Subject: Self-driving fogging robot for wards and waiting rooms

We clean hospitals and clinics, and we spend too many night hours fogging rooms by hand. Please design a robot that drives itself round a building and fogs disinfectant as it goes. We expect to take 1,000 a year.

It works indoors at 10 to 35 °C with dilute hypochlorous acid or hydrogen peroxide. It carries 23.8 litres and runs for 5 hours at 205 W. One filling should last two such runs. We need at least 1.8 litres an hour, as a fog that hangs in the air and leaves the robot at least 900 mm above the floor.

It must fit a 600 x 600 mm footprint and stay under 1,450 mm high. Two people lift it into a van, so it may weigh 55 kg dry at most. It travels at 1 m/s and climbs and holds on 1:12 ramps with a full load. A 40 N sideways push at the top mustn't tip it, even empty.

Staff need a screen they can use standing and a stop button that latches. One person must be able to push the robot aside, even with a flat battery. The container must be fillable in place, and come off without tools or drips. If the liquid feed fails, the liquid must end up on the floor and not in the electronics. Later we want to hang trays on the same vehicle, at several heights.

The works cost should stay near 4,500 euros. Our maker moulds plastics and works sheet metal. They won't buy moulds that form threads, and two people assemble with hand tools.

The designer's answer:

**What 24 litres does to a small vehicle**

I expect 44 kg dry, so 68 kg full. On a 1:12 ramp the full robot pulls back with 68 × 9.81 × 0.083 = 55 N. Rolling resistance adds perhaps 13 N. On 140 mm wheels that is 68 × 0.07 / 2 = 2.4 N m per wheel.

The liquid is over a third of the full weight and it is used up over two runs. Traction must therefore follow the load. The tipping case is the opposite one: an empty robot pushed at the top.

**A carrier below, a fogger on top**

One integrated machine would save a few brackets. It would also put liquid and all the electronics in one body and rule out trays later. I separate them: a low carrier with a loop at the front that leans back, and a fogger that stands in a cradle over the deck with a single plug under its floor.

The loop is handle, screen mount and tray frame in one. Its extruded 6063 uprights have an inner rail with M4 holes at ten levels, 48 mm apart. The lowest level holds the cradle's struts, and the others wait for trays. A bent tube would need tray mounts welded on; the extrusion has its rail built in, hides the cables and takes a snap-on trim.

**Six wheels that must all touch**

The drive wheels sit at mid-length, so the robot turns on the spot. Castors in front and behind keep it upright, but on a rigid chassis this fails at the foot of a ramp. The front castors touch 154 mm ahead of the axle, 12.8 mm up the slope, and the rear ones 188 mm behind it. The tyres would hang 12.8 × 188 / 342 = 7 mm in the air.

Sprung drive wheels would cure that, but their force is fixed while the weight changes by half. Instead, each side has a rocker that carries the drive wheel and the front castor. Its pivot lies 60 mm ahead of the axle and 117 mm behind the castor's swivel. With the castors trailing by 23 mm, the tyre takes 94 / 154, or 61%, of that side's pivot load at any filling, and 70% in reverse. Together the tyres carry about half the robot. The ramp's foot needs a little under 4° of swing, and rubber stops end it at 4.3°.

The rockers are milled from 6061, and each turns in two plain bushes on a hardened 10 mm pin.

Hub motors need no gearbox or chain. Each gives 6.5 N m rated against the 2.4 needed. At 200 rpm they reach 200 / 60 × 0.44 = 1.47 m/s. Their spring-applied brakes hold 2 × 4 / 0.07 = 114 N without current, twice the ramp's pull.

**Two plates and a stiff root for the loop**

A bottom plate holds the batteries. A load plate 114 mm above it carries rockers, cradle and loop. Both are 4 mm aluminium 5052; in steel they would add about 5 kg. Hexagon posts join them.

A steel foot plate 8 mm thick stands on each side and runs up into the upright. Even if one side takes the whole 40 N push, the bending at its lower screw row is 40 × 1,019 = 40,800 N mm on 469 mm³, or 87 MPa, a quarter of the 355 MPa at which its S355 steel yields. A cross beam braces both foot plates.

**Fog without a boiler**

Boiling 1.8 L/h takes 1.8 × 2,260 / 3.6 = 1,130 W, over five times the whole budget. An air-driven nozzle needs a compressor on board. Ultrasonic discs at 1.7 MHz need neither. Each makes 350 mL/h: five give 1.75 L/h, just too little, so I use six, for 2.1 L/h.

The discs sit in the floor of a shallow basin. An 80 mm fan blows air over them, and the fog rises through a stem in the middle of the tank to four nozzles about 1,000 mm above the floor.

**Liquid above, most electronics below**

The tank feeds by gravity through its self-closing valve, then a solenoid valve that is shut without current, then a float valve. A level switch also shuts the solenoid valve if the basin is too full. If all that fails, the overflow edge lies 25 mm below the top of the fan's collar, and pipes lead the liquid through the carrier to the floor. Rubber grommets seal the cradle's feet, the waste pipe and the fogger's cable where they enter the carrier.

The oscillator board stands on edge under a roof behind the basin. HDPE, ABS, PP, FKM and 316 steel meet most of the liquid. The filler adds an EPDM gasket and a 304 strainer.

Once the nozzle tree is pulled off by hand, the tank lifts out by two grips. Its spigot locates it on the housing, and a key stops it going in backwards. Three ribs stiffen the rear face, which has 3 mm to swell before it meets the cradle.

**What a thousand a year pays for**

The visible shells are moulded in ABS: the volume carries the moulds, and bosses and pegs come free. The brackets are laser cut and bent, because dies for so many different sheets wouldn't pay.

The tank is a closed hollow with pockets for the grips in its sides. Rotomoulding makes it in one piece of HDPE with a cheap mould; a blow mould of that size costs far more. Its openings are milled afterwards. The filler cap is moulded with a plain plug and its thread is turned, since moulds that form threads are ruled out.

Motors, castors, battery, computers, discs and valves are bought, and so are the laser scanner, depth cameras and ceiling camera that guide the robot.

**Stopping, and pushing when flat**

The battery holds 25.9 × 40 = 1,036 Wh. The latching stop button cuts drives and fog and applies the brakes; the computer stays on. Releasing the button restarts nothing: that takes the start button.

Spring brakes would lock a flat robot in a corridor. A release button behind the screen opens both while it is held. A reserve battery of 1.5 Ah feeds them at 0.45 A, enough for about 3 hours of pushing. Mechanical levers would need two hands near the floor.

Power and data rise in one upright and the stop circuits in the other. Each ends in a plug at a window under the trim, and an unplugged head reads as a stop. Each wheel's lead hangs in a slack bow, so the rocker can swing.

**Building it, and getting back in**

The load plate is fitted with rockers, driver and computer at the bench, then lowered onto the posts. Foot plates, cheeks, power board and deck follow. Wheels, castors and batteries go in from below, then the loop, the cradle, the nose and the fogger.

Wheels and batteries come out the same way with all shells on. The price is that the robot must be raised to change them. It then hangs over the fitter's hands, so it needs a stand on which it can't slip or tip; where that bears has to be worked out and tested. The nose comes off with loop and cradle in place.

**Against the brief**

- Footprint and height: met, about 500 x 516 mm and 1,291 mm over the top camera.
- Dry mass: 44 kg estimated; to be weighed. That is 22 kg for each of the two people at the van; where they take hold has still to be worked out.
- 23.8 litres: the tank holds about 24 to the brim, so there is almost no air space. To be tested.
- Two runs per filling: met. They use 21 litres; about half a litre stays in the spigot below the valve.
- Output: 2.1 L/h by the discs' rating. Output and fineness are to be tested.
- Fog height: met, about 1,000 mm.
- Run time: missed. It is 1,036 / 205 = 5.05 h on paper, with a new battery. At full output fog, electronics and brakes already take 8 A × 25.9 V = 207 W before the wheels turn, so steady driving misses 5 h; by how much is to be tested. There is no reserve for ageing, and this is the weakest figure here. Rolling alone takes 13 N × 1 m/s = 13 W, and lithium-ion batteries are usually replaced at 80% of their capacity, so this one must grow beyond (207 + 13) × 5 / 0.8 = 1,375 Wh, by a third; motor losses come on top and have to be measured. Brackets, wheel leads and load plate hem in the bay and must make room for it.
- Speed: met, 1.47 m/s. Ramp: met by motors and brakes; the tyres' grip on a wet ramp is to be tested.
- Sideways push: with the castors turned inward the tipping line lies about 135 mm out, so 44 × 9.81 × 0.135 / 1.29 = 45 N. The margin is thin; to be tested.
- Screen, latching stop and flat-battery pushing: met. The screen's middle is 1,178 mm up and tilts toward a standing user, the stop stays in until it is twisted, and with the brakes held open the full robot needs a push of about 13 N on the level, plus the motors' drag.
- Filling in place and tool-free removal: met, though the nozzle tree must come off before the tank. It stays on for filling, and the filler is 853 mm up. A full tank weighs about 27 kg, so it should be filled in place. Drips are to be tested.
- Feed failure: the path to the floor is there; to be tested with a forced overflow.
- Trays: ten levels of holes are ready once fogger and cradle are off; the trays and their loads are still to be worked out.
- Tooling: met, no moulded threads. Hand assembly: met once the welded and pressed pieces are ready and there is a stand for fitting the wheels from below.
- Cost: not costed; prices at 1,000 a year have to be added up against the 4,500 euros before release. Laser-cut brackets, the rotomoulded tank and the turned cap thread serve it.
- Finding its own way, tank swelling and creep, the life of plastics, rubbers and metals in disinfectant and its fog at 10 to 35 °C, and the electronics' heat in the closed carrier at 35 °C: to be tested.

**Too soon flat, and no stand yet**

The model that follows still lacks the stand, the larger battery and the room for it, and all three hold up its release. The dry mass of 44 kg leaves 11 kg for the battery's growth.

design.py (build123d, millimetres) builds the pieces and their assembly, and ends with product, the parts list, where each made piece names the folder of its shop programs. Its other words: bodies: what moves as one, the first standing still; joins: how the copies of a body hold; joints: a tree, each at 0 in the pose drawn; stops: copies that meet at the end of a range; rolls: how it runs on the floor; cables: drawn only; order: each copy with the way it comes from, and how far; show: about six seconds of the product at work; along: threaded on before the wire is fixed; carries: the load of its use; yearly: how many are made in a year; spec: the ratings, loads, sizes and flows of such a product; drives: what moves each axis; tools: tool points with their payload. Part 1 of 5:

FILE: design.py
"""Mobile sanitizing robot: a two-wheeled carrier with a leaning loop, and an ultrasonic fogger in a cradle. It drives toward -y."""
from functools import cache
from math import atan2, cos, degrees, radians, sin, sqrt, tan

from build123d import *


UP = (Align.CENTER, Align.CENTER, Align.MIN)
DOWN = (Align.CENTER, Align.CENTER, Align.MAX)
SIDES = (1, -1)  # the robot's left, then its right
FAR = 800  # reach of a trimming cut
WALL = 3  # moulded shells
SEAM = 0.3
DRAFT = 1
CLEAR = {2.5: 2.9, 3: 3.4, 3.5: 3.9, 4: 4.5, 5: 5.5, 6: 6.6}  # clearance holes
PITCH = {2.5: 0.45, 3: 0.5, 4: 0.7, 5: 0.8, 6: 1}
BOSS_D, PILOT_D, PILOT_DRAFT = 7.5, 2.9, 0.55  # for 3.5 thread-forming screws

# The loop has a frame of its own: x across, w back from its front edge, u up along the lean.
LEAN, LOOP_Y = 15.5, -244
LOOP = Location((0, LOOP_Y, 0), (-LEAN, 0, 0))
HALF_WIDTH, EDGE_X, SPLIT_X, INNER_X = 248, 244, 231, 216  # outside, front seam, rear seam, inside
LOOP_DEPTH, RIDGE_W, ROUND_W = 105, 52, 30
FRONT_LAND, REAR_LAND = 14, 3
FOOT_U, HEAD_U = 312, 1180  # ends of the uprights
UPRIGHT_WALL, WEB_X, WEB_T = 2, 236, 3
RAIL_WIDTH, RAIL_T = 26, 6  # tapped rail of the tray mounts
TRAY_PITCH, TRAY_LEVELS, TRAY_SCREWS = 48, 10, 12
TRIM_LENGTH = HEAD_U - FOOT_U - 1  # room to grow in the heat
HOOK_W, HOOK_BARB = (14, 80), 0.8  # the trim snaps over two lips
TONGUE_WIDTH, TONGUE_LENGTH, TONGUE_SCREWS = 56, 90, (30, 50)
WINDOW_U, WINDOW_SIZE, WINDOW_R = 1030, (48, 60), 6  # under each trim a window in the web opens on the head's plug
HEAD_SOCKET_U, HEAD_SOCKET, HEAD_SOCKET_HOLES, HEAD_PLUG, HEAD_PLUG_DEPTH = 990, (38, 24, 12), 31, (24, 26, 9), 10

# Base shells
BELLY_Z, BELLY_R = 38, 92
BELLY_X, BELLY_TOP = HALF_WIDTH - BELLY_R, BELLY_Z + BELLY_R
DECK_Z, DECK_SLOPE, KNEE_R = 204, 5, 45
TAIL_Y, CHEEK_TAIL_Y, TAIL_TOP_R, TAIL_LOW_R = 258, 200, 40, 50
SKIRT_X, ARCH_LENGTH, ARCH_Z = 166, 164, 68
BOW_ROWS = [(28, -2, 22), (45, 15, 28), (65, 28, 36), (95, 38, 41), (135, 45, 45), (180, 50, 50), (225, 45, 45),
            (265, 33, 33), (295, 20, 20), (315, 11, 11), (330, 4, 4)]  # u, bulge, fall to the edge
SILL_R = 46
SILL_CORNER = [(-20, 14, -1), (0, 14, -1), (22, 20, -2), (45, 38, -5), (68, 66, -12), (90, 76, -26)]  # angle, drop and w of the crease
SILL_REAR = [(41, -0.7, -0.7), (73, 3, 2.6), (LOOP_DEPTH, 12, 6), (142, 29, 4)]  # w, and how far the opening has grown sideways and down
SILL_MIDDLE = [(115, 80, -40), (58, 82, -48), (0, 83, -50)]  # x, drop and w of the crease
SLOT_Z, SLOT_HEIGHT, SLOT_FLAT_X, SLOT_RISE = 91, 14, 185, 25
HUMP_WIDTH, HUMP_Y, HUMP_Z, HUMP_R, HUMP_TAPER, HUMP_TILT, HUMP_BLEND = 248, -238, 180, 84, 12, 19, 6
EYE_X, EYE_Y, EYE_Z, EYE_TURN, EYE_WINDOW = 64, -183, 238, 25, (67, 22)
PANE_T, PANE_LAND = 1.5, 2.5
HUMP_TOP = Location((0, EYE_Y, EYE_Z), (HUMP_TILT, 0, 0))
MIC_X, MIC_Z, MIC_D = 15, 206, 4
PORT_SIZE, PORT_Z, PORT_Y, PORT_WINDOW, PORT_SCREWS = (120, 70), 96, 241, (88, 54), (103, 44)
LIGHT_Y, LIGHT_SIZE = 85, (6, 140, 4)
SHELF_X, SHELF_Y, SHELF_T, SHELF_DROP, TAPE_SIZE = 223, 54, 2.4, 5.7, (6, 188, 3)  # a shelf and its foam rim make a gutter under the deck's seam
TERRACE_Z, TERRACE_HALF = 230, 16  # flat seats for the front feet's grommets

# Head
ARCH_TOP = 1310
ARCH_CURVE = [(EDGE_X + 0.1, HEAD_U - 4), (242, 1272), (212, 1306), (150, 1302), (100, ARCH_TOP), (0, ARCH_TOP)]  # control points of half the front edge
ARCH_CROWN, ARCH_LAND, ARCH_DEPTH, ARCH_STATIONS = 27, 20, 31, 12  # the band's section at the top
CROWN_SHIFT = 1.1  # the crown's peak moves forward as it grows
POD_W, POD_TOP, POD_R, POD_SEAM = (-3, 78), 1297, (34, 10), 23
POD_ROWS = [(POD_W[0], 1151, 103, 138), (5, 1150, 103.5, 138.5), (RIDGE_W, 1165, 108.5, 140), (POD_W[1], 1180, 103, 133)]  # w, lower edge, half widths below and above
LENS_U, LENS_HALF, LENS_R, LENS_T = (1166, 1285), (93, 120), (24, 8), 2
SCREEN_U, SCREEN_SIZE = 1222, (165, 100, 6)  # 7 inch module
SENSOR_AT, SENSOR_SIZE = (-95, 1256), (10, 20, 5)
TURRET_D, TURRET_W, TURRET_Z, TURRET_HOLE = 66, 42, 1289, 16.5
VENT_PITCH, VENT_U, VENT_D, VENT_SLOT = 40, 1332, 5, 26
STOP_X, STOP_W, STOP_U, COLLAR_D, COLLAR_U, PANEL_HOLE = -158, 54, 1310, 48, 1332, 16.2  # 16 mm panel hole; the button stands 5 above its collar
FINGER_ROOM, FINGER_SHIFT = (84, 26), -8  # a trough through the collar lets finger and thumb twist the latched button
START_STATION, START_SHARE, START_HOLE, START_SEAL = 6, 0.45, 12.2, 0.8  # the start button's place along and across the arch; 12 mm panel hole
RELEASE_AT = (102, 1256)  # the brakes' release button, in the pod's back, under the thumb of a hand on the arch
WING_TONGUE, WING_T, WING_REACH = [(221, 70.5), (226.8, 94)], 1.6, 10  # the head's back reaches into both uprights
BRIDGE_T, BRIDGE_U, BRIDGE_R, BRIDGE_LEG, CABLE_HOLE = 3, 1296, 87, 90, 20
CROWN_SCREWS, CROWN_PILOT, HANGER_X = [(s * x, w) for x, w in ((62, 31), (112, 60)) for s in SIDES], 32.5, (-25, 25)
BRACKET_T, BRACKET_W, BRACKET_WIDTH, BRACKET_U, BRACKET_NECK = 3, 20, 198, 1180, 108
POD_SCREWS, POD_WELL_X = [(s * 91, u) for s in SIDES for u in (1273, 1189)], 74
HEAD_BOARD, HEAD_BOARD_HOLES = (100, 70), (92, 62)

# Chassis
PLATE_T, BOTTOM_Z, LOAD_Z = 4, 42, 160
BOTTOM_TOP, LOAD_TOP = BOTTOM_Z + PLATE_T, LOAD_Z + PLATE_T
BOTTOM_HALF, BOTTOM_Y = 163, (-222, 214)
FOOT_T, FOOT_DROP, FOOT_END = 8, 10, 125  # the foot plate's top runs under the deck
FLANGE_X = WEB_X - FOOT_T
BEAM_T, BEAM_Y, BEAM_Z, BEAM_SCREW_Z, BEAM_TAP = 12, -113, (172, 232), (182, 222), 14
DECK_RESTS, REST_SIZE = [(s * 190, 70) for s in SIDES], (16, 30)
LOAD_OUTLINE = [(132, -190, 10), (146, -219, 8), (212, -201, 8), (212, -160, 4), (FLANGE_X, -160), (FLANGE_X, 130), (212, 130, 4), (200, 185, 20), (70, 224, 20)]
FLANGE_Z, FLANGE_SCREW_Z, FLANGE_SCREW_Y = 128, 140, (-145, -100, 110)
POST_FLATS, POST_X, POST_TAP, POST_PILOT, POST_HOLE = 14, (90, 140), 16, (8.4, 2.5), 8.8
CASTOR_POST_X = 141  # a short post beside each rear castor leads its load up into the load plate
LOOM_HOLES, LOOM_D = [(100, -60), (-100, -60), (97, 130), (-65, -70)], 25
NOSE_SCREWS = [(s * x, y) for s in SIDES for x, y in ((158, -207), (190, -200))]
NOSE_PILOT, ACCESS_D = 33, 12  # a driver reaches the inner screws beside the cheek's skirt, and the outer ones through it
CHEEK_SCREWS, CHEEK_PEGS, PEG_SIZE, PEG_HOLE = [(-155, 200), (-140, 255), (-45, 190), (55, 182)], [(-140, 170), (105, 168)], (7.7, 5), 8
DECK_UNDERSIDE = [(HALF_WIDTH, -TAIL_Y), (HALF_WIDTH, 150), (SPLIT_X, 153), (SKIRT_X, 184), (SKIRT_X, 219)]
SPEAKER_Y, SPEAKER_CUT, SPEAKER_PITCH = -165, 37, 33
BATTERY_SIZE, BATTERY_Y, BAY_T, BAY_WIDTH, BAY_SCREW_X, BATTERY_PAD = (200, 154, 80), -8, 1.5, 120, 114, (120, 50, 6)
BATTERY_GAP, DOCK_AT, DOCK_SIZE, DOCK_HOLES, DOCK_FLANGE, DOCK_DEPTH = 4, (56, 34), (46, 14), 62, 4.5, 10
BAY_SCREW_PITCH, LID_SCREW_PITCH = 90, 140
RESERVE_SIZE, RESERVE_Y, RESERVE_HOLES, RESERVE_FLANGE = (74, 74, 20), 162, 86, 2  # releases the brakes when the battery is flat
DRIVER_SIZE, DRIVER_Y, COMPUTER_SIZE, COMPUTER_Y = (150, 97, 31), 136, (130, 96, 30), -136
BOARD_SIZE, BOARD_Y, BOARD_HOLES, BOARD_T, STANDOFF_H, STANDOFF_D = (140, 96), 44, (130, 86), 1.6, 10, 4.2
BOARD_TERMINALS = {"fogger": -46, "supply": 18, "charging": 44}  # x of the heavy plugs, which pull out toward the rear
BOARD_PEG = (3, 6.7)  # the hole for the peg of the fogger's Mini-Fit socket, and its distance from the edge
BOARD_PLUGS = {"computer": (-42, -42), "coil": (0, -42), "head": (64, -31), "buttons": (64, -18), "left brake": (64, -6), "left light": (64, 4), "reserve": (64, 14),
               "stop": (-64, -30), "right brake": (-64, -6), "right light": (-64, 4)}  # the small plugs pull out upward
CONTACTOR_AT, CONTACTOR_HOLES, CONTACTOR_FLANGE = (0, -81), 52, 5
UNIT_MARGIN = (10, 16)
HATCH_Y, HATCH_SIZE, HATCH_T, HATCH_OPENING, HATCH_PITCH = 55, (182, 158), 1.5, (148, 122), (55, 47)  # over the power board, under the cradle's window
HATCH_SCREWS = [(i * HATCH_PITCH[0] / 2, k * HATCH_PITCH[1] / 2) for i in (-3, -1, 1, 3) for k in (-3, -1, 1, 3) if 3 in (abs(i), abs(k))]
HATCH_FOAM, RIVET_HOLE, RIVET_HEAD, RIVET_THREAD = 1.5, 6, (9, 1), (-8.7, -4.2)  # the heads of the rivet nuts set the foam's squeeze
CLINCH = {4: (5.4, 7.9, 2), 5: (6.4, 8.7, 2), 6: (8.7, 11, 4)}  # hole, body, height
PANEL_T, PANEL_WIDTH, PANEL_SCREW_Y, SWITCH_D, SWITCH_X, CHARGE_X = 2, 120, 208, 23, -4, 27
SCANNER_Y, SCANNER_SIZE, SCANNER_HOLES = -226, 38, 47
CAMERA_SIZE, CAMERA_HOLES, PERCH_T, PERCH_WIDTH, PERCH_Y = (66, 21, 20), 44, 2, 208, -140

# Running gear
TYRE_D, TYRE_WIDTH, TRACK = 140, 45, 386
AXLE_Z, AXLE_D, AXLE_FLATS = TYRE_D / 2, 16, 14
ROCKER_X, ROCKER_T, PIVOT_Y, PIVOT_Z = 154, 24, -60, 136  # shares a side's load between drive wheel and front castor: the tyres carry half the weight, empty or full
SWING, HORN_REACH, HORN_WIDTH, HORN_Z = 4.3, 54, 16, 154  # degrees each way, until a horn meets its ring; the foot of a 1:12 ramp takes 3.7
ROCKER_TOP, ROCKER_HEEL, ROCKER_R, ROCKER_WINDOW, ROCKER_WINDOW_Z = 148, (24, 90), 8, (86, 22), 110
BUMP_RING, BUMP_REACH = (20, 8, 2), 50
PIN_D, PIN_LENGTH, PIN_HOLE = 10, 40, 10.03  # hardened and ground shaft 10 h6
BUSH_D, BUSH_LENGTH, BUSH_FLANGE, BUSH_LEAD = 12, 10, (18, 1), 0.5  # two flanged plain bushes ISO 3547 in the H7 bore
CLIP_GROOVE, CLIP_D, CLIP_T = (8, 1.05), 16, 1  # E-clip DIN 6799 8
FORK_T, FORK_LENGTH, FORK_R, FORK_SCREW_PITCH, FORK_SCREW_HOLE = 3, 60, 13, 40, 6.2  # the close holes set the wheel's toe
FORK_HALF = ROCKER_T / 2 + BUSH_FLANGE[1] + SEAM + FORK_T
CLIP_X = FORK_HALF + 0.2
CAP_SIZE, CAP_SCREWS, CAP_TAP, CAP_GAP = (ROCKER_T, 46, 5), (11, 30), 13, 0.5  # the cap bears on the axle's flat, clear of the rocker
ARM_T, ARM_WIDTH, ARM_SCREW_Y, ARM_END = 6, 32, (-106, -76), -66
MOTOR_SOCKET_Y, MOTOR_SOCKET, MOTOR_SOCKET_HOLES, MOTOR_PLUG, MOTOR_PLUG_NOSE = 54, (20, 34), 30, (18, 40), (14, 14)
WHEEL_WAY, LEAD_WAY = (124, -32, 70), (116, 16)  # inner edge and ends of the opening under a rocker; inner edge and width of the notch for the lead
CASTOR_X, CASTOR_Y = 104, (-177, 165)
CASTOR_D, CASTOR_TREAD, CASTOR_H, CASTOR_TRAIL, CASTOR_PLATE, CASTOR_HOLES, CASTOR_ROOM = 50, 20, 70, 23, 60, 48, 102
STEP_Y = (-180, CASTOR_Y[1])  # scanner bracket and castor bracket
STEP_T, STEP_WEB, STEP_FOOT, STEP_SCREW, STEP_LIP = 3, 55, 92, 75, 40  # from those lines
STEP_WIDTH, STEP_LIP_Z = (364, 300), (92, 88)  # front and rear
STEP_SCREW_X, STEP_TONGUE, STEP_CABLE = 45, (58, 66), 30
ARM_ROOM_X, ARM_ROOM_Z = (66, 168), 62  # the castor arms swing in gaps of the scanner bracket
CHIN_SEAT_Y, CHIN_SCREW_Z, CHIN_BOSSES = STEP_Y[0] - STEP_LIP, 84.5, [(50, 30), (175, 12)]  # x and length
CHIN_SCREW_X = [s * x for x, _ in CHIN_BOSSES for s in SIDES]

# Cradle and fogger, about the cabinet's own centre line
CABINET = Location((0, 3, 0))
CABINET_Y = CABINET.position.Y
CRADLE_SIZE, CRADLE_Z, CRADLE_TOP, CRADLE_T, CRADLE_R, CRADLE_CHEEK, CRADLE_LAP = (330, 250), 246, 600, 2, 4, 60, 28
CRADLE_FEET, FOOT_D, FOOT_BORE = [(s * 130, y) for s in SIDES for y in (-82, 101)], 16, 7
CRADLE_VENT, CRADLE_VENT_Y = (236, 160), 26
CRADLE_PAD, CRADLE_PADS = (30, 120, 12), [(0, 405, 0), (-72, 535, 90), (72, 535, 90)]  # y, z and turn: on each side one steadies the housing, and two the tank
WASHER_T = 1.6
PLUG_AT = (0, 87)
FEET = [(x, y + CABINET_Y) for x, y in CRADLE_FEET]
GROMMET_HOLE, GROMMET_D, GROMMET_BORE, GROMMET_LIP = 20, 25, 15, 2  # rubber grommets seal feet and drain in the deck
STRUT_Z, STRUT_Y, STRUT_HEIGHT, STRUT_T, STRUT_SCREW_X, LUG_SIZE = 497, -102, 24, 2, 177, 20
CABINET_SIZE, CABINET_R, SEAM_Z = (302, 236), 35, 430
HOUSING_Z, HOUSING_DRAFT, GASKET_T, GASKET_GAP, LEDGE = 250, 0.6, 2, 1.4, 17  # the walls have draft
WELL_Z, BASIN_Z, BASIN_FLOOR, BASIN_SIZE, BASIN_X = 395, 320, 3.5, (160, 148), -42
TANK_Z, TANK_WALL, TANK_R = 416, 4, 6
TANK_ROWS = [(620, 0, 0), (705, 0.5, 0.5), (780, 2.5, 3), (822, 6, 7), (849, 10, 12)]  # z, and how far sides and faces have drawn in
TANK_TOP = TANK_ROWS[-1][0]
RIB_Z, RIB_DEPTH, RIB_WIDTH, RIB_TAPER = (480, 530, 580), 20, 26, 15  # ribs keep the full tank's rear face off the cradle
GRIP_WIDTH, GRIP_Z, GRIP_X, GRIP_T, POCKET_SIZE, POCKET_Z, POCKET_DEPTH = 110, (450, 812), 144.5, 2.5, (88, 54), 775, 20
LID_SIZE, LID_R, LID_H, LID_RIM, FILLER_X, FILLER_D = (266, 196), 20, 4, (10, 0.6), -85, 74
NECK_FLANGE, NECK_DEPTH, NECK_LEDGE, NECK_THREAD, THREAD_LEAD = (84, 1.2), 13, 11.7, (64, 2), 1.2  # spin-weld neck with an M64 x 2 thread
FILLER_CAP_D, FILLER_DISH, FILLER_BORE, FILLER_WALL = 74, 14, 57, 2
FILLER_RELIEF, FILLER_GASKET = (61, 3), (70, 61, 1.5)  # the gasket stays in the thread's relief; the cap stops on the neck when it is squeezed 20%
BREATHER_X, BREATHER_HOLE, BREATHER_PRESS, STRAINER_SIZE, STRAINER_RIM = 14, 8, 0.2, (55, 40), (60, 0.6)
STEM_D, STEM_WALL, STEM_Z = 72, 3, (418, 919)
HUB_D, HUB_Z, HUB_TOP, HUB_WALL, HUB_TAPER = 77, 903, 956, 2.5, 0.8  # hub and nozzles are separate mouldings
HUB_SOCKET, HUB_LEAD, STEM_HOLE = STEM_D + 0.5, 0.6, STEM_D + 0.2
RING_BORE, RING_CORD, RING_GROOVE, RING_DOWN = 69, 2, 2.5, 8  # O-ring 69 x 2, squeezed 12%
NOZZLE_RISE, NOZZLE_ROOT, NOZZLE_LENGTH, NOZZLE_PLUG, NOZZLE_WALL = 25, (25, 931), 176, 26, 1.6
NOZZLE_BASE, NOZZLE_TIP = (46, 24), (30, 12)
SADDLE_SIZE, SADDLE_T, SADDLE_BLEND = (52, 30), 1.2, 1.5  # each nozzle's root spreads into a saddle that lies on the hub
SPIGOT_DEPTH, SPIGOT_PLAY = 2.8, 0.1  # a parallel spigot fills the hub's seat
DIAL_SIZE, DIAL_R, DIAL_T, DIAL_Z, KNOB_Z, KNOB_D, KNOB_H, KNOB_TURN, LAMP_RISE = (150, 110), 10, 2, 345, 333, 42, 15, 270, 42
SCALE_R, SCALE_TICKS, TICK_WIDTH, TICK_DEPTH = (26, 32), 37, 0.15, 0.3
POT_HOLE, POT_TAB, SHAFT_D, SHAFT_FLAT, SHAFT_LENGTH = 7.3, 7.8, 6, 4.5, 15  # 16 mm potentiometer with a D shaft
KNOB_LIFT, KNOB_R, POINTER_AT, POINTER_D, POINTER_DEPTH = 4.5, 2, (0, -12), 3, 0.5
KNOB_FACE, KNOB_STEP = 33, 1
KNOB_BORE, KNOB_SEAT, GRUB_Z, GRUB_LENGTH = 6.1, 8.5, 4, 10
GRUB_Y = SHAFT_D / 2 - SHAFT_FLAT - GRUB_LENGTH
DISC_X, DISC_PITCH, DISC_D, DISC_H, DISC_HOLE, DISC_PLATE = -14, 34, 26, 12, 18, (106, 92, 3)
DISC_SQUEEZE = 1.5  # of the rubber holders
DISC_SCREW_REACH = (45, 32)  # each disc lies between four screws
DISC_Z = BASIN_Z - BASIN_FLOOR - DISC_H + DISC_SQUEEZE
FAN_X, FAN_SIZE, FAN_T, FAN_HOLES, FAN_BORE, FAN_Z, FAN_COLLAR = 88, 80, 25, 71.5, 76.4, 382, 8  # 80 mm fan
HOOD_SIZE, HOOD_Z, HOOD_SCREW_Y = (89, 114, 1), 411, 50
BAFFLE_SIZE, BAFFLE_Z, BAFFLE_Y, BAFFLE_T = (84, 199, 10), 404.5, 87, 1
FITTING_D, LEVEL_AT, DRAIN_AT = 12, (FILLER_X, -52), (-84, 40)
NOTCH_X, NOTCH_WIDTH, KEY_X, KEY_WIDTH = -60, 70, -112, 44  # a notch in the tank's spigot shelters its valve and takes the housing's key
VALVE_HOLE, VALVE_NOSE, VALVE_BORE, SEAL_CORD = 20, (16, 13), 3.5, 1.5
VALVE_FLANGE = (34, 1.2)  # stays clear of the socket even if the gasket is pressed flat
VALVE_SOCKET_H, VALVE_FUNNEL, VALVE_RING_Z = 21.3, 3.5, (13.5, 16.3)
YOKE_Z, YOKE_SIZE = 402, (48, 188, 3)  # carries socket, shut-off valve and float valve over the basin
VALVE_SQUARE, VALVE_CUSHION, VALVE_WASHER, VALVE_LIFT = 14, 30, (40, 1), 0.2  # they float 4 each way in it and follow the tank's valve, so the spigot alone locates the tank
SHUT_OFF_H, GLAND_AT = 20, (-55, 88)
SHUT_OFF_Z, VALVE_SOCKET_Z = YOKE_Z - VALVE_LIFT - VALVE_WASHER[1], YOKE_Z + YOKE_SIZE[2] + VALVE_WASHER[1]
OVERFLOW_AT, OVERFLOW_Z, GUTTER_WIDTH, SPOUT_LENGTH = (-105, 87), 378, 18, 15  # 25 below the fan's collar
PIPE_D, PIPE_BORE, PIPE_HOLE, OVERFLOW_END, WASTE_Z = 16, 13, 17, 270, (36, 215)  # ABS pipe 16 x 1.5
WASTE_AT = (OVERFLOW_AT[0], OVERFLOW_AT[1] + CABINET_Y)
FLOOR_Z, FLOOR_T, FLOOR_FLANGE, FLOOR_SCREW_Z, FLOOR_SCREW_Y = 258, 2, (160, 18), 268, 60
RUBBER_FEET, OSCILLATOR_SIZE, OSCILLATOR_AT, OSCILLATOR_HOLES = (266, 124), (140, 90), (35, 325), (130, 80)
SHELTER_Y, SHELTER_WIDTH, SHELTER_TOP, SHELTER_ROOF = 114, 150, 378, 30  # the oscillator board stands on edge under a roof, behind the basin
INLET_AT, INLET_SLOT, INLET_PITCH, INLET_SLOTS, WEEP_D = (65, 72), (56, 5), 10, 10, 6


def leaned(w, u):
    """y and z of a place in the loop's frame."""
    return LOOP_Y + u * sin(radians(LEAN)) + w * cos(radians(LEAN)), u * cos(radians(LEAN)) - w * sin(radians(LEAN))


def loop_u(w, z):
    return (z + w * sin(radians(LEAN))) / cos(radians(LEAN))


def deck_z(y):
    return DECK_Z - y * tan(radians(DECK_SLOPE))


def belly_z(x, wall=0):
    return BELLY_TOP - sqrt((BELLY_R - wall) ** 2 - max(abs(x) - BELLY_X, 0) ** 2)


def across(y):
    """The plane at y as seen from the front; its normal points forward."""
    return Plane.XZ.offset(-y)


def corners(length, width, x=0, y=0):
    return [(x + a * length / 2, y + b * width / 2) for a in SIDES for b in SIDES]


def rounded(plane, points):
    """A polygon of (x, y) or (x, y, corner radius), counter-clockwise."""
    with BuildSketch(plane) as sketch:
        Polygon(*[p[:2] for p in points], align=None)
        for x, y, radius in (p for p in points if len(p) == 3):
            fillet(sketch.vertices().sort_by_distance((x, y, 0))[0], radius)
    return sketch.sketch


def symmetric(half):
    """Completes the right half of an outline."""
    return [*half, *[(-p[0], *p[1:]) for p in reversed(half)]]


def pad(plane, length, width, radius, at=(0, 0)):
    with BuildSketch(plane) as sketch:
        with Locations(at):
            RectangleRounded(length, width, radius)
    return sketch.sketch


def boss(height, depth):
    """A screw boss: its seat lies at z = 0 and it widens toward the wall above."""
    with BuildPart() as part:
        Cone(BOSS_D / 2, BOSS_D / 2 + height * tan(radians(PILOT_DRAFT)), height, align=UP)
        Cone(PILOT_D / 2, PILOT_D / 2 - depth * tan(radians(PILOT_DRAFT)), depth, align=UP, mode=Mode.SUBTRACT)
    return part.part


# ---------------------------------------------------------------- Base shells
# Each *_body(wall) is the outer form, or with a wall the room inside it, which runs out past the open sides.

def deck_corner(w, drop):
    """y and z where a line up the loop meets a line under the deck."""
    y, z = leaned(w, 0)
    return leaned(w, (deck_z(y) - drop - z) / (cos(radians(LEAN)) + sin(radians(LEAN)) * tan(radians(DECK_SLOPE))))


def side_outline(x, inset, tail, bottom):
    """The base seen from the side, with the root of the upright."""
    w = LOOP_DEPTH - inset
    top, rear = leaned(w, FOOT_U + 30), tail - inset
    return rounded(Plane.YZ.offset(x), [(-TAIL_Y, bottom), (rear, bottom, TAIL_LOW_R - inset), (rear, deck_z(rear) - inset, TAIL_TOP_R - inset),
                                        (*deck_corner(w, inset), KNEE_R + inset), top, (-TAIL_Y, top[1])])


def loop_plane(w=None, u=None):
    """A plane of the loop's frame, facing back or up."""
    return Plane(LOOP * (Location((0, 0, u)) if w is None else Location((0, w, 0), (-90, 0, 0))))


@cache
def bow_body(wall=0):
    """The bulging front that nose and chin share."""
    half, sections = HALF_WIDTH + 12 + wall, []
    for u, bulge, fall in BOW_ROWS:
        front, rise = wall - bulge, fall * (half / EDGE_X) ** 2
        with BuildSketch(loop_plane(u=u + wall * 0.4 * (u < SLOT_Z))) as section:
            with BuildLine():
                Bezier((-half, front + rise), (0, front - rise), (half, front + rise))
                Polyline((half, front + rise), (half, LOOP_DEPTH + 40 + wall), (-half, LOOP_DEPTH + 40 + wall), (-half, front + rise))
            make_face()
        sections.append(section.sketch)
    with BuildPart() as body:
        loft(sections)
    return body.part


def station(x, u, angle):
    """A plane across the loop's band: its x points outward at that angle, its y along w."""
    return Plane((x, 0, u), x_dir=(cos(radians(angle)), 0, sin(radians(angle))), z_dir=(-sin(radians(angle)), 0, cos(radians(angle))))


def both_halves(rows):
    return [*rows, *[(-x, u, 180 - angle, *rest) for x, u, angle, *rest in rows[-2::-1]]]


@cache
def sill_body(wall=0):
    """All that lies under the sill, which flares from the loop's opening down to the crease."""
    rows = [(INNER_X - SILL_R + SILL_R * cos(radians(a)), FOOT_U - SILL_R * sin(radians(a)), -a, drop, w) for a, drop, w in SILL_CORNER]
    rows += [(x, FOOT_U - SILL_R, -90, drop, w) for x, drop, w in SILL_MIDDLE]
    sections, reach = [], FOOT_U - SLOT_Z + wall
    for x, u, angle, drop, w in both_halves(rows):
        ridge, knee, crease = Vector(0, RIDGE_W), Vector(0.2 * drop, (RIDGE_W + w) / 2), Vector(drop, w)
        points = []
        for t in (-0.1, 0.25, 0.6, 0.95, 1.3):
            way = ((knee - ridge) * (1 - t) + (crease - knee) * t).normalized()
            points.append(ridge * (1 - t) ** 2 + knee * 2 * t * (1 - t) + crease * t * t + Vector(-way.Y, way.X) * wall)
        with BuildSketch(Plane(LOOP * station(x, u, angle).location)) as section:
            with BuildLine():
                add(Edge.make_spline(points, parameters=list(range(len(points)))))
                Polyline(points[-1], (reach, points[-1].Y), (reach, points[0].Y), points[0])
            make_face()
        sections.append(section.sketch)
    with BuildPart() as body:
        loft(sections)
    return body.part


def hump_body(wall=0):
    """The housing of the two depth cameras."""
    with BuildPart() as body:
        extrude(pad(Plane.XY.offset(HUMP_Z), HUMP_WIDTH - 2 * wall, HUMP_WIDTH - 2 * wall, HUMP_R - wall, (0, HUMP_Y + HUMP_WIDTH / 2)), 130, taper=HUMP_TAPER)
        split(bisect_by=Plane(HUMP_TOP).offset(-wall), keep=Keep.BOTTOM)
        split(bisect_by=Plane.XY.offset(CRADLE_Z - 2 * SEAM - wall), keep=Keep.BOTTOM)
        fillet(body.faces().sort_by(Axis.Z)[-1].edges().sort_by(Axis.Y)[0], 12 - wall)
        roof = body.faces().filter_by(lambda face: face.normal_at().Z > 0.8)
        fillet([edge for edge in roof.edges() if sum(edge in face.edges() for face in roof) == 1], WALL + 2 - wall)
    return body.part


def slot_side(z, toward):
    """All that lies above (1) or below (-1) an edge of the scanner's slot."""
    end, out = (HALF_WIDTH, z + SLOT_RISE), z + toward * FAR / 2
    with BuildPart() as body:
        with BuildSketch(Plane.XZ):
            with BuildLine():
                Line((-SLOT_FLAT_X, z), (SLOT_FLAT_X, z))
                for s in SIDES:
                    TangentArc((s * SLOT_FLAT_X, z), (s * end[0], end[1]), tangent=(s, 0))
                Polyline(end, (end[0], out), (-end[0], out), (-end[0], end[1]))
            make_face()
        extrude(amount=FAR / 2)
    return body.part


def between_cheeks():
    inset = WALL + 2 * SEAM
    return pad(Plane.XZ, 2 * (HALF_WIDTH - inset), FAR, BELLY_R - inset, (0, BELLY_Z + inset + FAR / 2))


@cache
def nose_body(wall=0):
    with BuildPart() as body:
        add(bow_body(wall))
        add(sill_body(wall), mode=Mode.INTERSECT)
        add(hump_body(wall))
        foot = Compound(body.edges(Select.NEW))
        split(bisect_by=loop_plane(w=RIDGE_W + wall / WALL), keep=Keep.BOTTOM)
        fillet(body.edges().filter_by(lambda edge: foot.distance_to(edge @ 0.5) < 0.02), HUMP_BLEND + wall)
    return body.part


EYES = [HUMP_TOP * Location((s * EYE_X, 0, 0), s * EYE_TURN) for s in SIDES]


def make_nose():
    with BuildPart() as nose:
        add(nose_body())
        split(bisect_by=loop_plane(w=RIDGE_W - SEAM), keep=Keep.BOTTOM)
        split(bisect_by=loop_plane(u=FOOT_U - SEAM), keep=Keep.BOTTOM)
        extrude(between_cheeks(), FAR, mode=Mode.INTERSECT)
        add(slot_side(SLOT_Z + SLOT_HEIGHT, -1), mode=Mode.SUBTRACT)
        with BuildPart(mode=Mode.SUBTRACT):
            add(nose_body(WALL))
            screw_boss = boss(70, NOSE_PILOT)
            with Locations([(x, y, LOAD_TOP) for x, y in NOSE_SCREWS]):
                add(screw_boss, mode=Mode.SUBTRACT)
        for eye in EYES:
            seat = Plane(eye).offset(-PANE_T)
            extrude(pad(seat, *EYE_WINDOW, 8), WALL, taper=-HUMP_TILT - DRAFT, mode=Mode.SUBTRACT)
            extrude(pad(seat, *(size - 2 * PANE_LAND for size in EYE_WINDOW), 8 - PANE_LAND), 2 * WALL, dir=(0, 0, -1), mode=Mode.SUBTRACT)
        with BuildSketch(across(HUMP_Y)):
            with Locations([(s * MIC_X, MIC_Z) for s in SIDES]):
                Circle(MIC_D / 2)
        extrude(amount=-12, mode=Mode.SUBTRACT)
    return nose.part


def make_camera_pane():
    return slab(*(size - SEAM for size in EYE_WINDOW), PANE_T, 8)


def make_chin():
    with BuildPart() as chin:
        add(bow_body())
        extrude(between_cheeks(), FAR, mode=Mode.INTERSECT)
        add(slot_side(SLOT_Z, 1), mode=Mode.SUBTRACT)
        with BuildPart(mode=Mode.SUBTRACT):
            add(bow_body(WALL))
            for x, length in CHIN_BOSSES:
                screw_boss = boss(length + 10, length)
                with Locations([Location((s * x, CHIN_SEAT_Y, CHIN_SCREW_Z), (90, 0, 0)) for s in SIDES]):
                    add(screw_boss, mode=Mode.SUBTRACT)
    return chin.part


DECK_SEATS = [Location((x, y, TERRACE_Z if y < 0 else deck_z(y)), (-DECK_SLOPE, 0, 0)) for x, y in [*FEET, WASTE_AT]]


@cache
def deck_body(wall=0):
    half, count = SPLIT_X + 2 + wall, 7
    with BuildPart() as body:
        stations = [half * k / count for k in range(-count, count + 1)]
        loft([side_outline(x, wall, TAIL_Y - (TAIL_Y - CHEEK_TAIL_Y) * (x / SPLIT_X) ** 2, belly_z(x, wall)) for x in stations])
        opening = []
        for w, grow, drop in SILL_REAR:
            plane = Plane(LOOP * across(w).location)
            opening.append(pad(plane, 2 * (INNER_X + grow + wall), 2 * (2 * SILL_R + drop + wall), SILL_R + grow + wall, (0, FOOT_U + SILL_R)))
        split(bisect_by=loop_plane(w=RIDGE_W - wall), keep=Keep.TOP)
        loft(opening, mode=Mode.SUBTRACT)
        side = TERRACE_HALF - wall
        for seat in (seat for seat in DECK_SEATS if seat.position.Y < 0):
            extrude(rounded(Plane(seat).offset(-wall), symmetric([(side + 2, -2 * TERRACE_HALF), (side, side, side - 2)])), -25)
        loft([pad(across(PORT_Y - wall + depth), *(size + 2 * wall + depth / 5 for size in PORT_SIZE), 8 + wall, (0, PORT_Z)) for depth in (0, 30)], mode=Mode.SUBTRACT)
    return body.part


HATCH = Location((0, HATCH_Y, deck_z(HATCH_Y)), (-DECK_SLOPE, 0, 0))


def hatch_shaft():
    with BuildPart() as shaft:
        extrude(pad(Plane.XY.offset(DECK_Z - 20), *HATCH_OPENING, 6, (0, HATCH_Y)), FAR / 2)
    return shaft.part


@cache
def deck_moulding():
    with BuildPart() as deck:
        add(deck_body())
        split(bisect_by=loop_plane(u=FOOT_U - SEAM), keep=Keep.BOTTOM)
        Box(2 * SPLIT_X, FAR, FAR, mode=Mode.INTERSECT)
        add(deck_body(WALL), mode=Mode.SUBTRACT)
        extrude(rounded(Plane.XY, symmetric(DECK_UNDERSIDE)), BELLY_TOP, mode=Mode.SUBTRACT)
        with BuildSketch(across(PORT_Y)):
            with Locations((0, PORT_Z)):
                RectangleRounded(*PORT_WINDOW, 5)
                with GridLocations(*PORT_SCREWS, 2, 2):
                    Circle(CLEAR[4] / 2)
        extrude(amount=WALL, mode=Mode.SUBTRACT)
        add(hatch_shaft(), mode=Mode.SUBTRACT)
    return deck.part


def make_deck():
    with BuildPart() as deck:
        add(deck_moulding())
        with Locations(HATCH):
            with Locations(HATCH_SCREWS):
                Cylinder(RIVET_HOLE / 2, 4 * WALL, mode=Mode.SUBTRACT)
        with Locations(DECK_SEATS):
            Cylinder(GROMMET_HOLE / 2, 4 * WALL, mode=Mode.SUBTRACT)
    return deck.part


@cache
def cheek_body(wall=0):
    sections = []
    for angle in (3, 23, 43, 63, 84):  # a quarter ellipse rounds the edge
        x = SPLIT_X - 1 + (HALF_WIDTH - SPLIT_X + 1 - wall) * sin(radians(angle))
        sections.append(side_outline(x, ROUND_W - (ROUND_W - wall) * cos(radians(angle)), CHEEK_TAIL_Y, belly_z(x, wall)))
    with BuildPart() as body:
        loft(sections)
    return body.part


LIGHTS = [Location((s * (SPLIT_X + SEAM + LIGHT_SIZE[0] / 2), LIGHT_Y, deck_z(LIGHT_Y)), (-DECK_SLOPE, 0, 0)) for s in SIDES]


SHELF = Location((0, SHELF_Y, deck_z(SHELF_Y)), (-DECK_SLOPE, 0, 0)) * Pos(0, 0, -SHELF_DROP)


def cheek_peg():
    """A hollow pilot that holds the cheek in the foot plate while it is screwed on."""
    length = HALF_WIDTH - WEB_X + PEG_SIZE[1]
    with BuildPart() as peg:
        Cone(PEG_SIZE[0] / 2, PEG_SIZE[0] / 2 + length * tan(radians(PILOT_DRAFT)), length, align=UP)
        chamfer(peg.edges().sort_by(Axis.Z)[0], 0.6)
        Cone(2, 2 - length * tan(radians(PILOT_DRAFT)), length, align=UP, mode=Mode.SUBTRACT)
    return peg.part


@cache
def cheek_moulding():
    with BuildPart() as cheek:
        add(cheek_body())
        split(bisect_by=Plane.YZ.offset(SPLIT_X + SEAM), keep=Keep.TOP)
        split(bisect_by=loop_plane(u=FOOT_U - SEAM), keep=Keep.BOTTOM)
        split(bisect_by=loop_plane(w=0), keep=Keep.TOP)
        with BuildPart(mode=Mode.SUBTRACT):
            add(cheek_body(WALL))
            depth = HALF_WIDTH - WEB_X - WALL - SEAM
            screw_boss = boss(HALF_WIDTH - WEB_X, depth)
            with Locations([Location((WEB_X, y, z), (0, 90, 0)) for y, z in CHEEK_SCREWS]):
                add(screw_boss, mode=Mode.SUBTRACT)
                Cone(PILOT_D / 2, PILOT_D / 2 - depth * tan(radians(PILOT_DRAFT)), depth, align=UP)  # runs on into the rounded edge
            peg = cheek_peg()
            with Locations([Location((WEB_X - PEG_SIZE[1], y, z), (0, 90, 0)) for y, z in CHEEK_PEGS]):
                add(peg, mode=Mode.SUBTRACT)
        with BuildPart():  # the skirt curls under the base, with an arch over the wheel
            with BuildSketch(across(CHEEK_TAIL_Y - TAIL_LOW_R - 1)):
                with Locations((BELLY_X, BELLY_TOP)):
                    Circle(BELLY_R)
                    Circle(BELLY_R - WALL, mode=Mode.SUBTRACT)
                with Locations((SKIRT_X, 0)):
                    Rectangle(SPLIT_X + SEAM - SKIRT_X, BELLY_TOP, align=Align.MIN, mode=Mode.INTERSECT)
            extrude(amount=FAR)
            split(bisect_by=loop_plane(w=0), keep=Keep.TOP)
            extrude(pad(Plane.YZ, ARCH_LENGTH, 2 * ARCH_Z, 12), FAR, mode=Mode.SUBTRACT)
        with Locations(LIGHTS[0] * Pos(-1, 0, 0)):
            Box(LIGHT_SIZE[0] + 2, LIGHT_SIZE[1] + SEAM, 4 * WALL, mode=Mode.SUBTRACT)
        with BuildPart():  # the gutter falls with the deck, and ends behind the load plate
            root = WEB_X + WEB_T
            section = [(SHELF_X, 0), (SHELF_X, SEAM - SHELF_T), (root + 2, -SHELF_T), (root, -0.2)]
            extrude(rounded(Plane(SHELF * Plane.XZ.location), section), TAPE_SIZE[1] / 2, both=True)
    return cheek.part


def make_left_cheek():
    with BuildPart() as cheek:
        add(cheek_moulding())
        extrude(circles(Plane.XY, (ACCESS_D, [NOSE_SCREWS[1]])), ARCH_Z, mode=Mode.SUBTRACT)
    return cheek.part


def make_right_cheek():
    with BuildPart() as cheek:
        mirror(make_left_cheek(), Plane.YZ)
    return cheek.part


def make_gutter_tape():
    return slab(*TAPE_SIZE, 2)


# ---------------------------------------------------------------- Loop and head

def crown_curves(crown, wall):
    """Control points of the white outside of the band, outward from the front edge and along w."""
    lip, rear = HALF_WIDTH - EDGE_X, SPLIT_X + SEAM - EDGE_X
    peak, top, back = LOOP_DEPTH - ROUND_W - CROWN_SHIFT * (crown - lip), crown - wall, LOOP_DEPTH - wall
    return ([(lip - wall + wall * (crown - lip) / 50, wall), (top, 0.45 * peak + wall / 2), (top, peak)],
            [(top, peak), (top, peak + 0.55 * (back - peak)), (rear + 0.55 * (top - rear), back - 1), (rear, back)])


def inner_curves(land, depth, wall):
    """Control points of the dark inside of the band: from the front land to the ridge, and on to the rear seam."""
    rear = EDGE_X - SPLIT_X + REAR_LAND
    return ([(wall - land, wall), (wall - 0.8 * depth - 0.2 * land, RIDGE_W / 2), (wall - depth, RIDGE_W)],
            [(wall - depth, RIDGE_W), (wall - 0.8 * depth - 0.2 * rear, (RIDGE_W + LOOP_DEPTH) / 2), (0.4 * wall - rear, LOOP_DEPTH - wall)])


def arch_rows():
    """Stations along the arch: the plane, and the band's crown, land and depth, which grow from those of the upright."""
    edge, rows = Edge.make_bezier(*ARCH_CURVE), []
    for k in range(ARCH_STATIONS + 1):
        share = k / ARCH_STATIONS
        at, along, grown = edge @ share, edge % share, sin(radians(90 * share)) ** 2
        sizes = [(HALF_WIDTH - EDGE_X, ARCH_CROWN), (FRONT_LAND, ARCH_LAND), (EDGE_X - INNER_X, ARCH_DEPTH)]
        rows.append((at.X, at.Y, degrees(atan2(-along.X, along.Y)), *(low + (high - low) * grown * (2 - grown) for low, high in sizes)))
    return [(station(*row[:3]), *row[3:]) for row in both_halves(rows)]


@cache
def cap_skin():
    sections = []
    for plane, crown, _, _ in arch_rows():
        front, back = crown_curves(crown, 0)
        inner_front, inner_back = crown_curves(crown, WALL)
        with BuildSketch(plane) as section:
            with BuildLine():
                Bezier(*front)
                Bezier(*back)
                Bezier(*inner_front)
                Bezier(*inner_back)
                Line(back[-1], inner_back[-1])
                Polyline(inner_front[0], (SEAM, -SEAM / 2), front[0])
            make_face()
        sections.append(section.sketch)
    with BuildPart() as body:
        loft(sections)
    return body.part


TURRET_TOP = Location((0, TURRET_W, loop_u(TURRET_W, TURRET_Z)), (LEAN, 0, 0))  # level with the floor


def turret_body(wall=0):
    with BuildPart() as body:
        with Locations((0, TURRET_W, BRIDGE_U + 16 - wall)):
            Cone(TURRET_D / 2 + 5 - wall, TURRET_D / 2 - 3 - wall, 60, align=UP)
        split(bisect_by=Plane(TURRET_TOP).offset(-wall), keep=Keep.BOTTOM)
        fillet(body.faces().sort_by(Axis.Z)[-1].edges(), WALL + 1 - wall)
    return body.part


def turret_vents(w):
    """A slot between two holes, in the turret's front."""
    with BuildSketch(across(w)) as sketch:
        with Locations((0, VENT_U)):
            SlotOverall(VENT_SLOT, VENT_D)
            with GridLocations(VENT_PITCH, 0, 2, 1):
                Circle(VENT_D / 2)
    return sketch.sketch


def collar_body(wall=0):
    """The mound that guards the stop button."""
    with BuildPart() as body:
        with Locations((STOP_X, STOP_W, BRIDGE_U - wall)):
            Cone(COLLAR_D / 2 + 14 - wall * 0.7, COLLAR_D / 2 - wall * 0.3, COLLAR_U - BRIDGE_U - wall, align=UP)
        fillet(body.edges().sort_by(Axis.Z)[-1], 2)
    return body.part


@cache
def under_cap():
    """All that lies under the middle of the cap's wall."""
    sections = []
    for plane, crown, _, _ in arch_rows():
        front, back = crown_curves(crown, WALL / 2)
        back[-1] = (back[-1][0] + SEAM, back[-1][1])
        with BuildSketch(plane) as section:
            with BuildLine():
                Bezier(*front)
                Bezier(*back)
                Polyline(back[-1], (back[-1][0], LOOP_DEPTH + 60), (-45, LOOP_DEPTH + 60), (-45, -60), (front[0][0], -60), front[0])
            make_face()
        sections.append(section.sketch)
    with BuildPart() as body:
        loft(sections)
    return body.part


def stop_well(wall=0):
    with BuildPart() as well:
        with Locations((STOP_X, STOP_W, STOP_U - wall)):
            Cone(COLLAR_D / 2 - 5.5 + wall, COLLAR_D / 2 - 4.5 + wall, 30 + wall, align=UP)
        trough = pad(Plane.XY.offset(STOP_U - wall), *(size + 2 * wall for size in FINGER_ROOM), 10 + wall, (STOP_X + FINGER_SHIFT, STOP_W))
        extrude(trough, 30 + wall, taper=-5)
    return well.part


@cache
def cap_moulding():
    with BuildPart() as cap:
        add(cap_skin())
        split(bisect_by=Plane.XY.offset(HEAD_U + SEAM), keep=Keep.TOP)
        with BuildPart():
            add([turret_body(), collar_body()])
            add(under_cap(), mode=Mode.SUBTRACT)
        add([turret_body(WALL), collar_body(WALL)], mode=Mode.SUBTRACT)
        with BuildPart():
            add([under_cap(), collar_body(WALL / 2)])
            add(stop_well(WALL), mode=Mode.INTERSECT)
        with BuildPart():
            screw_boss = boss(CROWN_PILOT + 10, CROWN_PILOT)
            with Locations([(x, w, BRIDGE_U) for x, w in CROWN_SCREWS]):
                add(screw_boss)
            add(under_cap(), mode=Mode.INTERSECT)
        add(stop_well(), mode=Mode.SUBTRACT)
        extrude(turret_vents(TURRET_W), TURRET_D, mode=Mode.SUBTRACT)
        with Locations((STOP_X, STOP_W, STOP_U)):
            Cylinder(PANEL_HOLE / 2, 4 * WALL, mode=Mode.SUBTRACT)
    return cap.part


def make_head_cap():
    with BuildPart() as cap:
        add(cap_moulding())
        with Locations(TURRET_TOP):
            Cylinder(TURRET_HOLE / 2, 4 * WALL, mode=Mode.SUBTRACT)
    return cap.part


def shield(w, heights, halves, radii, grow=0):
    """The outline of the pod or its lens."""
    return rounded(across(w), symmetric([(halves[0] + grow, heights[0] - grow, radii[0] + grow), (halves[1] + grow, heights[1] + grow, radii[1] + grow)]))


@cache
def head_body(wall=0):
    sections = []
    for plane, _, land, depth in arch_rows():
        front, back = inner_curves(land, depth, wall)
        with BuildSketch(plane) as section:
            with BuildLine():
                Bezier(*front)
                Bezier(*back)
                if wall:
                    past = (back[-1][0] + 2 * wall, LOOP_DEPTH + wall)
                    Polyline(back[-1], past, (wall, past[1]), (wall, wall), front[0])
                else:
                    Polyline(back[-1], (SPLIT_X - EDGE_X, LOOP_DEPTH), (SPLIT_X - EDGE_X, LOOP_DEPTH - 3 * WALL), (0, 2 * WALL), (0, 0), front[0])
            make_face()
        sections.append(section.sketch)
    with BuildPart() as body:
        loft(sections)
        if not wall:
            split(bisect_by=Plane.XY.offset(HEAD_U + SEAM), keep=Keep.TOP)
        with BuildPart() as pod:
            shifts = (wall * (1 + LENS_T / WALL), 0, 0, -wall)
            loft([shield(w + shift, (low, POD_TOP), halves, POD_R, -wall) for (w, low, *halves), shift in zip(POD_ROWS, shifts)], ruled=True)
            fillet(pod.faces().sort_by(Axis.Y)[-1].edges(), WALL + 2 - wall)
            if not wall:
                fillet(pod.faces().sort_by(Axis.Y)[0].edges(), 2)
    return body.part

def head_rear(shift=0):
    """All that lies behind the seam of the head's shells, which steps forward under the screen."""
    (low, low_u), (high, high_u) = ((w + shift, edge + POD_SEAM - shift) for w, edge, _, _ in POD_ROWS[1:3])
    with BuildPart() as body:
        extrude(pad(across(high), FAR, FAR, 1, (0, HEAD_U)), -FAR)
        extrude(rounded(Plane.YZ, [(low, SCREEN_U - FAR / 2), (high, SCREEN_U - FAR / 2), (high, high_u), (low, low_u)]), INNER_X - 40, both=True)
    return body.part


def make_head_front():
    with BuildPart() as shell:
        add(head_body())
        add(head_body(WALL), mode=Mode.SUBTRACT)
        add(head_rear(-SEAM / 2), mode=Mode.SUBTRACT)
        extrude(shield(POD_W[0], LENS_U, LENS_HALF, LENS_R, SEAM), -LENS_T, mode=Mode.SUBTRACT)
        for (width, height, _), at in ((SCREEN_SIZE, (0, SCREEN_U)), (SENSOR_SIZE, SENSOR_AT)):
            extrude(pad(across(POD_W[0]), width + 2 * SEAM, height + 2 * SEAM, 0.6, at), -LENS_T - WALL, mode=Mode.SUBTRACT)
        screw_boss = boss(BRACKET_W - 1, BRACKET_W - WALL)
        with Locations([Location((x, BRACKET_W, u), (90, 0, 0)) for x, u in POD_SCREWS]):
            add(screw_boss)
    return shell.part


POD_WELLS = [Location((s * POD_WELL_X, BRACKET_W + BRACKET_T, SCREEN_U), (-90, 0, 0)) for s in SIDES]


def screw_well(wall=0):
    """A well for a screw in the back of the pod"""
    with BuildPart() as well:
        with Locations((0, 0, wall)):
            Cone(7.5 - wall, 8.5 - wall, POD_W[1] - BRACKET_W - BRACKET_T - 1, align=UP)
    return well.part


def start_place():
    """On the arch's rear flank, facing out of it."""
    plane, _, land, depth = arch_rows()[START_STATION]
    flank = Edge.make_bezier(*(plane.from_local_coords(p) for p in inner_curves(land, depth, 0)[1]))
    return Plane(flank @ START_SHARE, x_dir=flank % START_SHARE, z_dir=plane.z_dir.cross(flank % START_SHARE)).location


START = start_place()


@cache
def back_moulding():
    (x0, w0), (x1, w1) = WING_TONGUE
    inner = [(x0 + WING_T, w0), (x1 + WING_T, w1)]
    with BuildPart() as shell:
        add(head_body())
        add(head_body(WALL), mode=Mode.SUBTRACT)
        add(head_rear(SEAM / 2), mode=Mode.INTERSECT)
        well, hollow = screw_well(), screw_well(WALL)
        with Locations(POD_WELLS):
            add(well)
            add(hollow, mode=Mode.SUBTRACT)
            Cylinder(CLEAR[4] / 2, 4 * WALL, mode=Mode.SUBTRACT)
        extrude(circles(across(POD_W[1]), (START_HOLE, [RELEASE_AT])), WALL, mode=Mode.SUBTRACT)
        with BuildPart():
            end = Plane.XY.offset(HEAD_U + SEAM)
            extrude(rounded(end, [(x0 - 1, w0), *inner, (x1 + WING_T + 0.2, LOOP_DEPTH - 1), (x1 - 1, w1)]), WING_REACH)
            extrude(rounded(end, [(x0, w0), *inner, (x1, w1)]), -WING_REACH)
            extrude(pad(across(w0), 2 * FAR, 2 * WING_REACH - SEAM, 1, (0, HEAD_U + SEAM)), LOOP_DEPTH - w0, dir=(0, 1, 0), taper=DRAFT, mode=Mode.INTERSECT)
            mirror(about=Plane.YZ)
    return shell.part


def make_head_back():
    with BuildPart() as shell:
        add(back_moulding())
        with Locations(START):
            Cylinder(START_HOLE / 2, 4 * WALL, mode=Mode.SUBTRACT)
    return shell.part


def make_lens():
    """One cover, bonded all round; display and light sensor are bonded to its back."""
    with BuildPart() as lens:
        extrude(shield(POD_W[0], LENS_U, LENS_HALF, LENS_R), -LENS_T)
    return lens.part


def strip(plane, points, thickness, radius=None):
    """The section of a bent sheet: the points follow one face, and the metal lies to their left."""
    radius, points = radius or thickness, [Vector(p) for p in points]
    ways = [(b - a).normalized() for a, b in zip(points, points[1:])]
    near, far = [], []
    for p, a, b in zip(points, ways[:1] + ways, ways + ways[-1:]):
        q, turn = p + Vector(-a.Y - b.Y, a.X + b.X) * (thickness / (1 + a.dot(b))), a.cross(b).Z
        near.append((p.X, p.Y, radius + thickness * (turn > 0)) if turn else (p.X, p.Y))
        far.append((q.X, q.Y, radius + thickness * (turn < 0)) if turn else (q.X, q.Y))
    return rounded(plane, near + far[::-1])


def circles(plane, *groups):
    """Holes to be cut from a plane: each group is a diameter and its places."""
    with BuildSketch(plane) as sketch:
        for diameter, places in groups:
            with Locations(list(places)):
                Circle(diameter / 2)
    return sketch.sketch


FOOT_SCREWS = corners(*TONGUE_SCREWS, RIDGE_W, FOOT_U + TONGUE_LENGTH / 2)
BRIDGE_SCREWS = corners(*TONGUE_SCREWS, RIDGE_W, HEAD_U - BRIDGE_LEG / 2)
HEAD_SOCKET_SCREWS = [(RIDGE_W + s * HEAD_SOCKET_HOLES / 2, HEAD_SOCKET_U) for s in SIDES]
TRAY_HOLES = [(w, loop_u(w, STRUT_Z) + k * TRAY_PITCH) for k in range(TRAY_LEVELS) for w in (RIDGE_W - TRAY_SCREWS / 2, RIDGE_W + TRAY_SCREWS / 2)]


def upright_section():
    def inside(wall):
        return [[(EDGE_X + n, w) for n, w in curve] for curve in inner_curves(FRONT_LAND, EDGE_X - INNER_X, wall)]
    web, tail = WEB_X + WEB_T, LOOP_DEPTH - 14
    with BuildSketch() as section:
        front, back = inside(0)
        with BuildLine():
            Bezier(*front)
            Bezier(*back)
            Polyline(back[-1], (SPLIT_X, LOOP_DEPTH), (SPLIT_X, LOOP_DEPTH - 4), (web, tail), (web, UPRIGHT_WALL), (EDGE_X, UPRIGHT_WALL), (EDGE_X, 0), front[0])
        make_face()
        with BuildSketch(mode=Mode.SUBTRACT):
            front, back = inside(UPRIGHT_WALL)
            with BuildLine():
                Bezier(*front)
                end = Bezier(back[0], (INNER_X + 4, LOOP_DEPTH - 30), (SPLIT_X - 3, LOOP_DEPTH - 6)) @ 1
                Polyline(end, (WEB_X, tail - 1), (WEB_X, UPRIGHT_WALL), front[0])
            make_face()
        with Locations((INNER_X + RAIL_T / 2, RIDGE_W)):
            Rectangle(RAIL_T, RAIL_WIDTH)
        for w, s in zip(HOOK_W, SIDES):
            with Locations((web + 2, w)):
                Rectangle(5, UPRIGHT_WALL)
            with Locations((web + 3.5, w - s * 1.5)):
                Rectangle(UPRIGHT_WALL, 5)
    return section.sketch


@cache
def make_left_upright():
    with BuildPart() as upright:
        extrude(Pos(0, 0, FOOT_U) * upright_section(), HEAD_U - FOOT_U)
        web = Plane.YZ.offset(WEB_X)
        extrude(circles(web, (CLEAR[6], FOOT_SCREWS), (CLEAR[5], BRIDGE_SCREWS), (CLEAR[3], HEAD_SOCKET_SCREWS)), WEB_T, mode=Mode.SUBTRACT)
        extrude(pad(web, *WINDOW_SIZE, WINDOW_R, (RIDGE_W, WINDOW_U)), WEB_T, mode=Mode.SUBTRACT)
        extrude(circles(Plane.YZ.offset(INNER_X), (4, TRAY_HOLES)), RAIL_T, mode=Mode.SUBTRACT)
    return upright.part


def make_right_upright():
    with BuildPart() as upright:
        mirror(make_left_upright(), Plane.YZ)
    return upright.part


def trim_section():
    with BuildSketch() as section:
        outer, inner = ([(EDGE_X + n, w) for n, w in crown_curves(HALF_WIDTH - EDGE_X, wall)[1]] for wall in (0, UPRIGHT_WALL))
        with BuildLine():
            Bezier(*outer)
            Bezier(*inner)
            Line(outer[-1], inner[-1])
            Polyline(inner[0], (inner[0][0], UPRIGHT_WALL), (EDGE_X + SEAM, UPRIGHT_WALL), (EDGE_X + SEAM, 0), (HALF_WIDTH, 0), outer[0])
        make_face()
        fillet(section.vertices().sort_by_distance((HALF_WIDTH, 0, 0))[0], 1.5)
        foot = WEB_X + WEB_T
        for w, s in zip(HOOK_W, SIDES):
            with Locations((foot, w - s * 5.2)):
                Rectangle(HALF_WIDTH - foot - 1.5, UPRIGHT_WALL, align=(Align.MIN, Align.CENTER))
            leg = w - s * 4.2
            Polygon(*[(foot, leg - s), (foot + 2.2, leg - s), (foot + 2.2, leg + s * (0.2 + HOOK_BARB)), (foot, leg)][::s], align=None)
    return section.sketch


def make_trim():
    with BuildPart() as trim:
        extrude(trim_section(), TRIM_LENGTH / 2, both=True)
    return trim.part


def make_bridge():
    with BuildPart() as bridge:
        path = [(WEB_X, HEAD_U - BRIDGE_LEG), (WEB_X, BRIDGE_U), (-WEB_X, BRIDGE_U), (-WEB_X, HEAD_U - BRIDGE_LEG)]
        extrude(strip(across(RIDGE_W), path, BRIDGE_T, BRIDGE_R), TONGUE_WIDTH / 2, both=True)
        extrude(circles(Plane.YZ, (CLINCH[5][0], BRIDGE_SCREWS)), WEB_X, both=True, mode=Mode.SUBTRACT)
        holes = circles(Plane.XY.offset(BRIDGE_U), (CLEAR[3.5], CROWN_SCREWS), (CLINCH[4][0], [(x, RIDGE_W) for x in HANGER_X]), (CABLE_HOLE, [(0, RIDGE_W)]))
        extrude(holes, -BRIDGE_T, mode=Mode.SUBTRACT)
        outer = BRIDGE_R + BRIDGE_T
        with BuildSketch(across(STOP_W)):  # window for the stop button's contacts
            with Locations((outer - WEB_X, BRIDGE_U - outer)):
                Polygon((0, 0), (2, 0), (2, 2 * outer), (-2 * outer * tan(radians(17)), 2 * outer), align=None)
        extrude(amount=11, both=True, mode=Mode.SUBTRACT)
    return bridge.part


def make_screen_bracket():
    top = BRIDGE_U - BRIDGE_T
    with BuildPart() as bracket:
        extrude(strip(Plane.YZ, [(RIDGE_W + 20, top), (BRACKET_W, top), (BRACKET_W, BRACKET_U)], BRACKET_T), BRACKET_WIDTH / 2, both=True)
        neck, shoulder = BRACKET_NECK / 2, POD_SCREWS[0][1] + 7
        outline = symmetric([(BRACKET_WIDTH / 2, BRACKET_U, 5), (BRACKET_WIDTH / 2, shoulder, 5), (neck, shoulder, 5), (neck, top)])
        extrude(rounded(across(0), outline), -LOOP_DEPTH, mode=Mode.INTERSECT)
        holes = circles(across(BRACKET_W), (CLEAR[3.5], POD_SCREWS), (STANDOFF_D, corners(*HEAD_BOARD_HOLES, 0, SCREEN_U)),
                        (CLINCH[4][0], [(s * POD_WELL_X, SCREEN_U) for s in SIDES]), (30, [(0, SCREEN_U)]))
        extrude(holes, -BRACKET_T, mode=Mode.SUBTRACT)
        extrude(circles(Plane.XY.offset(top), (CLEAR[4], [(x, RIDGE_W) for x in HANGER_X]), (CABLE_HOLE + 7, [(0, RIDGE_W)])), -BRACKET_T, mode=Mode.SUBTRACT)
    return bracket.part


# ---------------------------------------------------------------- Chassis and running gear

STEPS = [Location((0, STEP_Y[0], 0)), Location((0, STEP_Y[1], 0), 180)]
STEP_ROWS = (STEP_Y[0] + STEP_SCREW, STEP_Y[1] - STEP_SCREW)
POSTS = [(s * x, y) for x, y in zip(POST_X, STEP_ROWS) for s in SIDES]
CASTOR_POSTS = [(s * CASTOR_POST_X, STEP_Y[1]) for s in SIDES]
STEP_SCREWS = [(s * STEP_SCREW_X, y) for y in STEP_ROWS for s in SIDES]
FORK_SCREWS = corners(2 * ROCKER_X, FORK_SCREW_PITCH, 0, PIVOT_Y)
MOTOR_SOCKETS = [(s * ROCKER_X, MOTOR_SOCKET_Y) for s in SIDES]
MOTOR_SOCKET_SCREWS = [(x + s * MOTOR_SOCKET_HOLES / 2, y) for x, y in MOTOR_SOCKETS for s in SIDES]
RESERVE_SCREWS = [(0, RESERVE_Y + s * RESERVE_HOLES / 2) for s in SIDES]
CASTORS = [(s * CASTOR_X, y) for y in CASTOR_Y for s in SIDES]
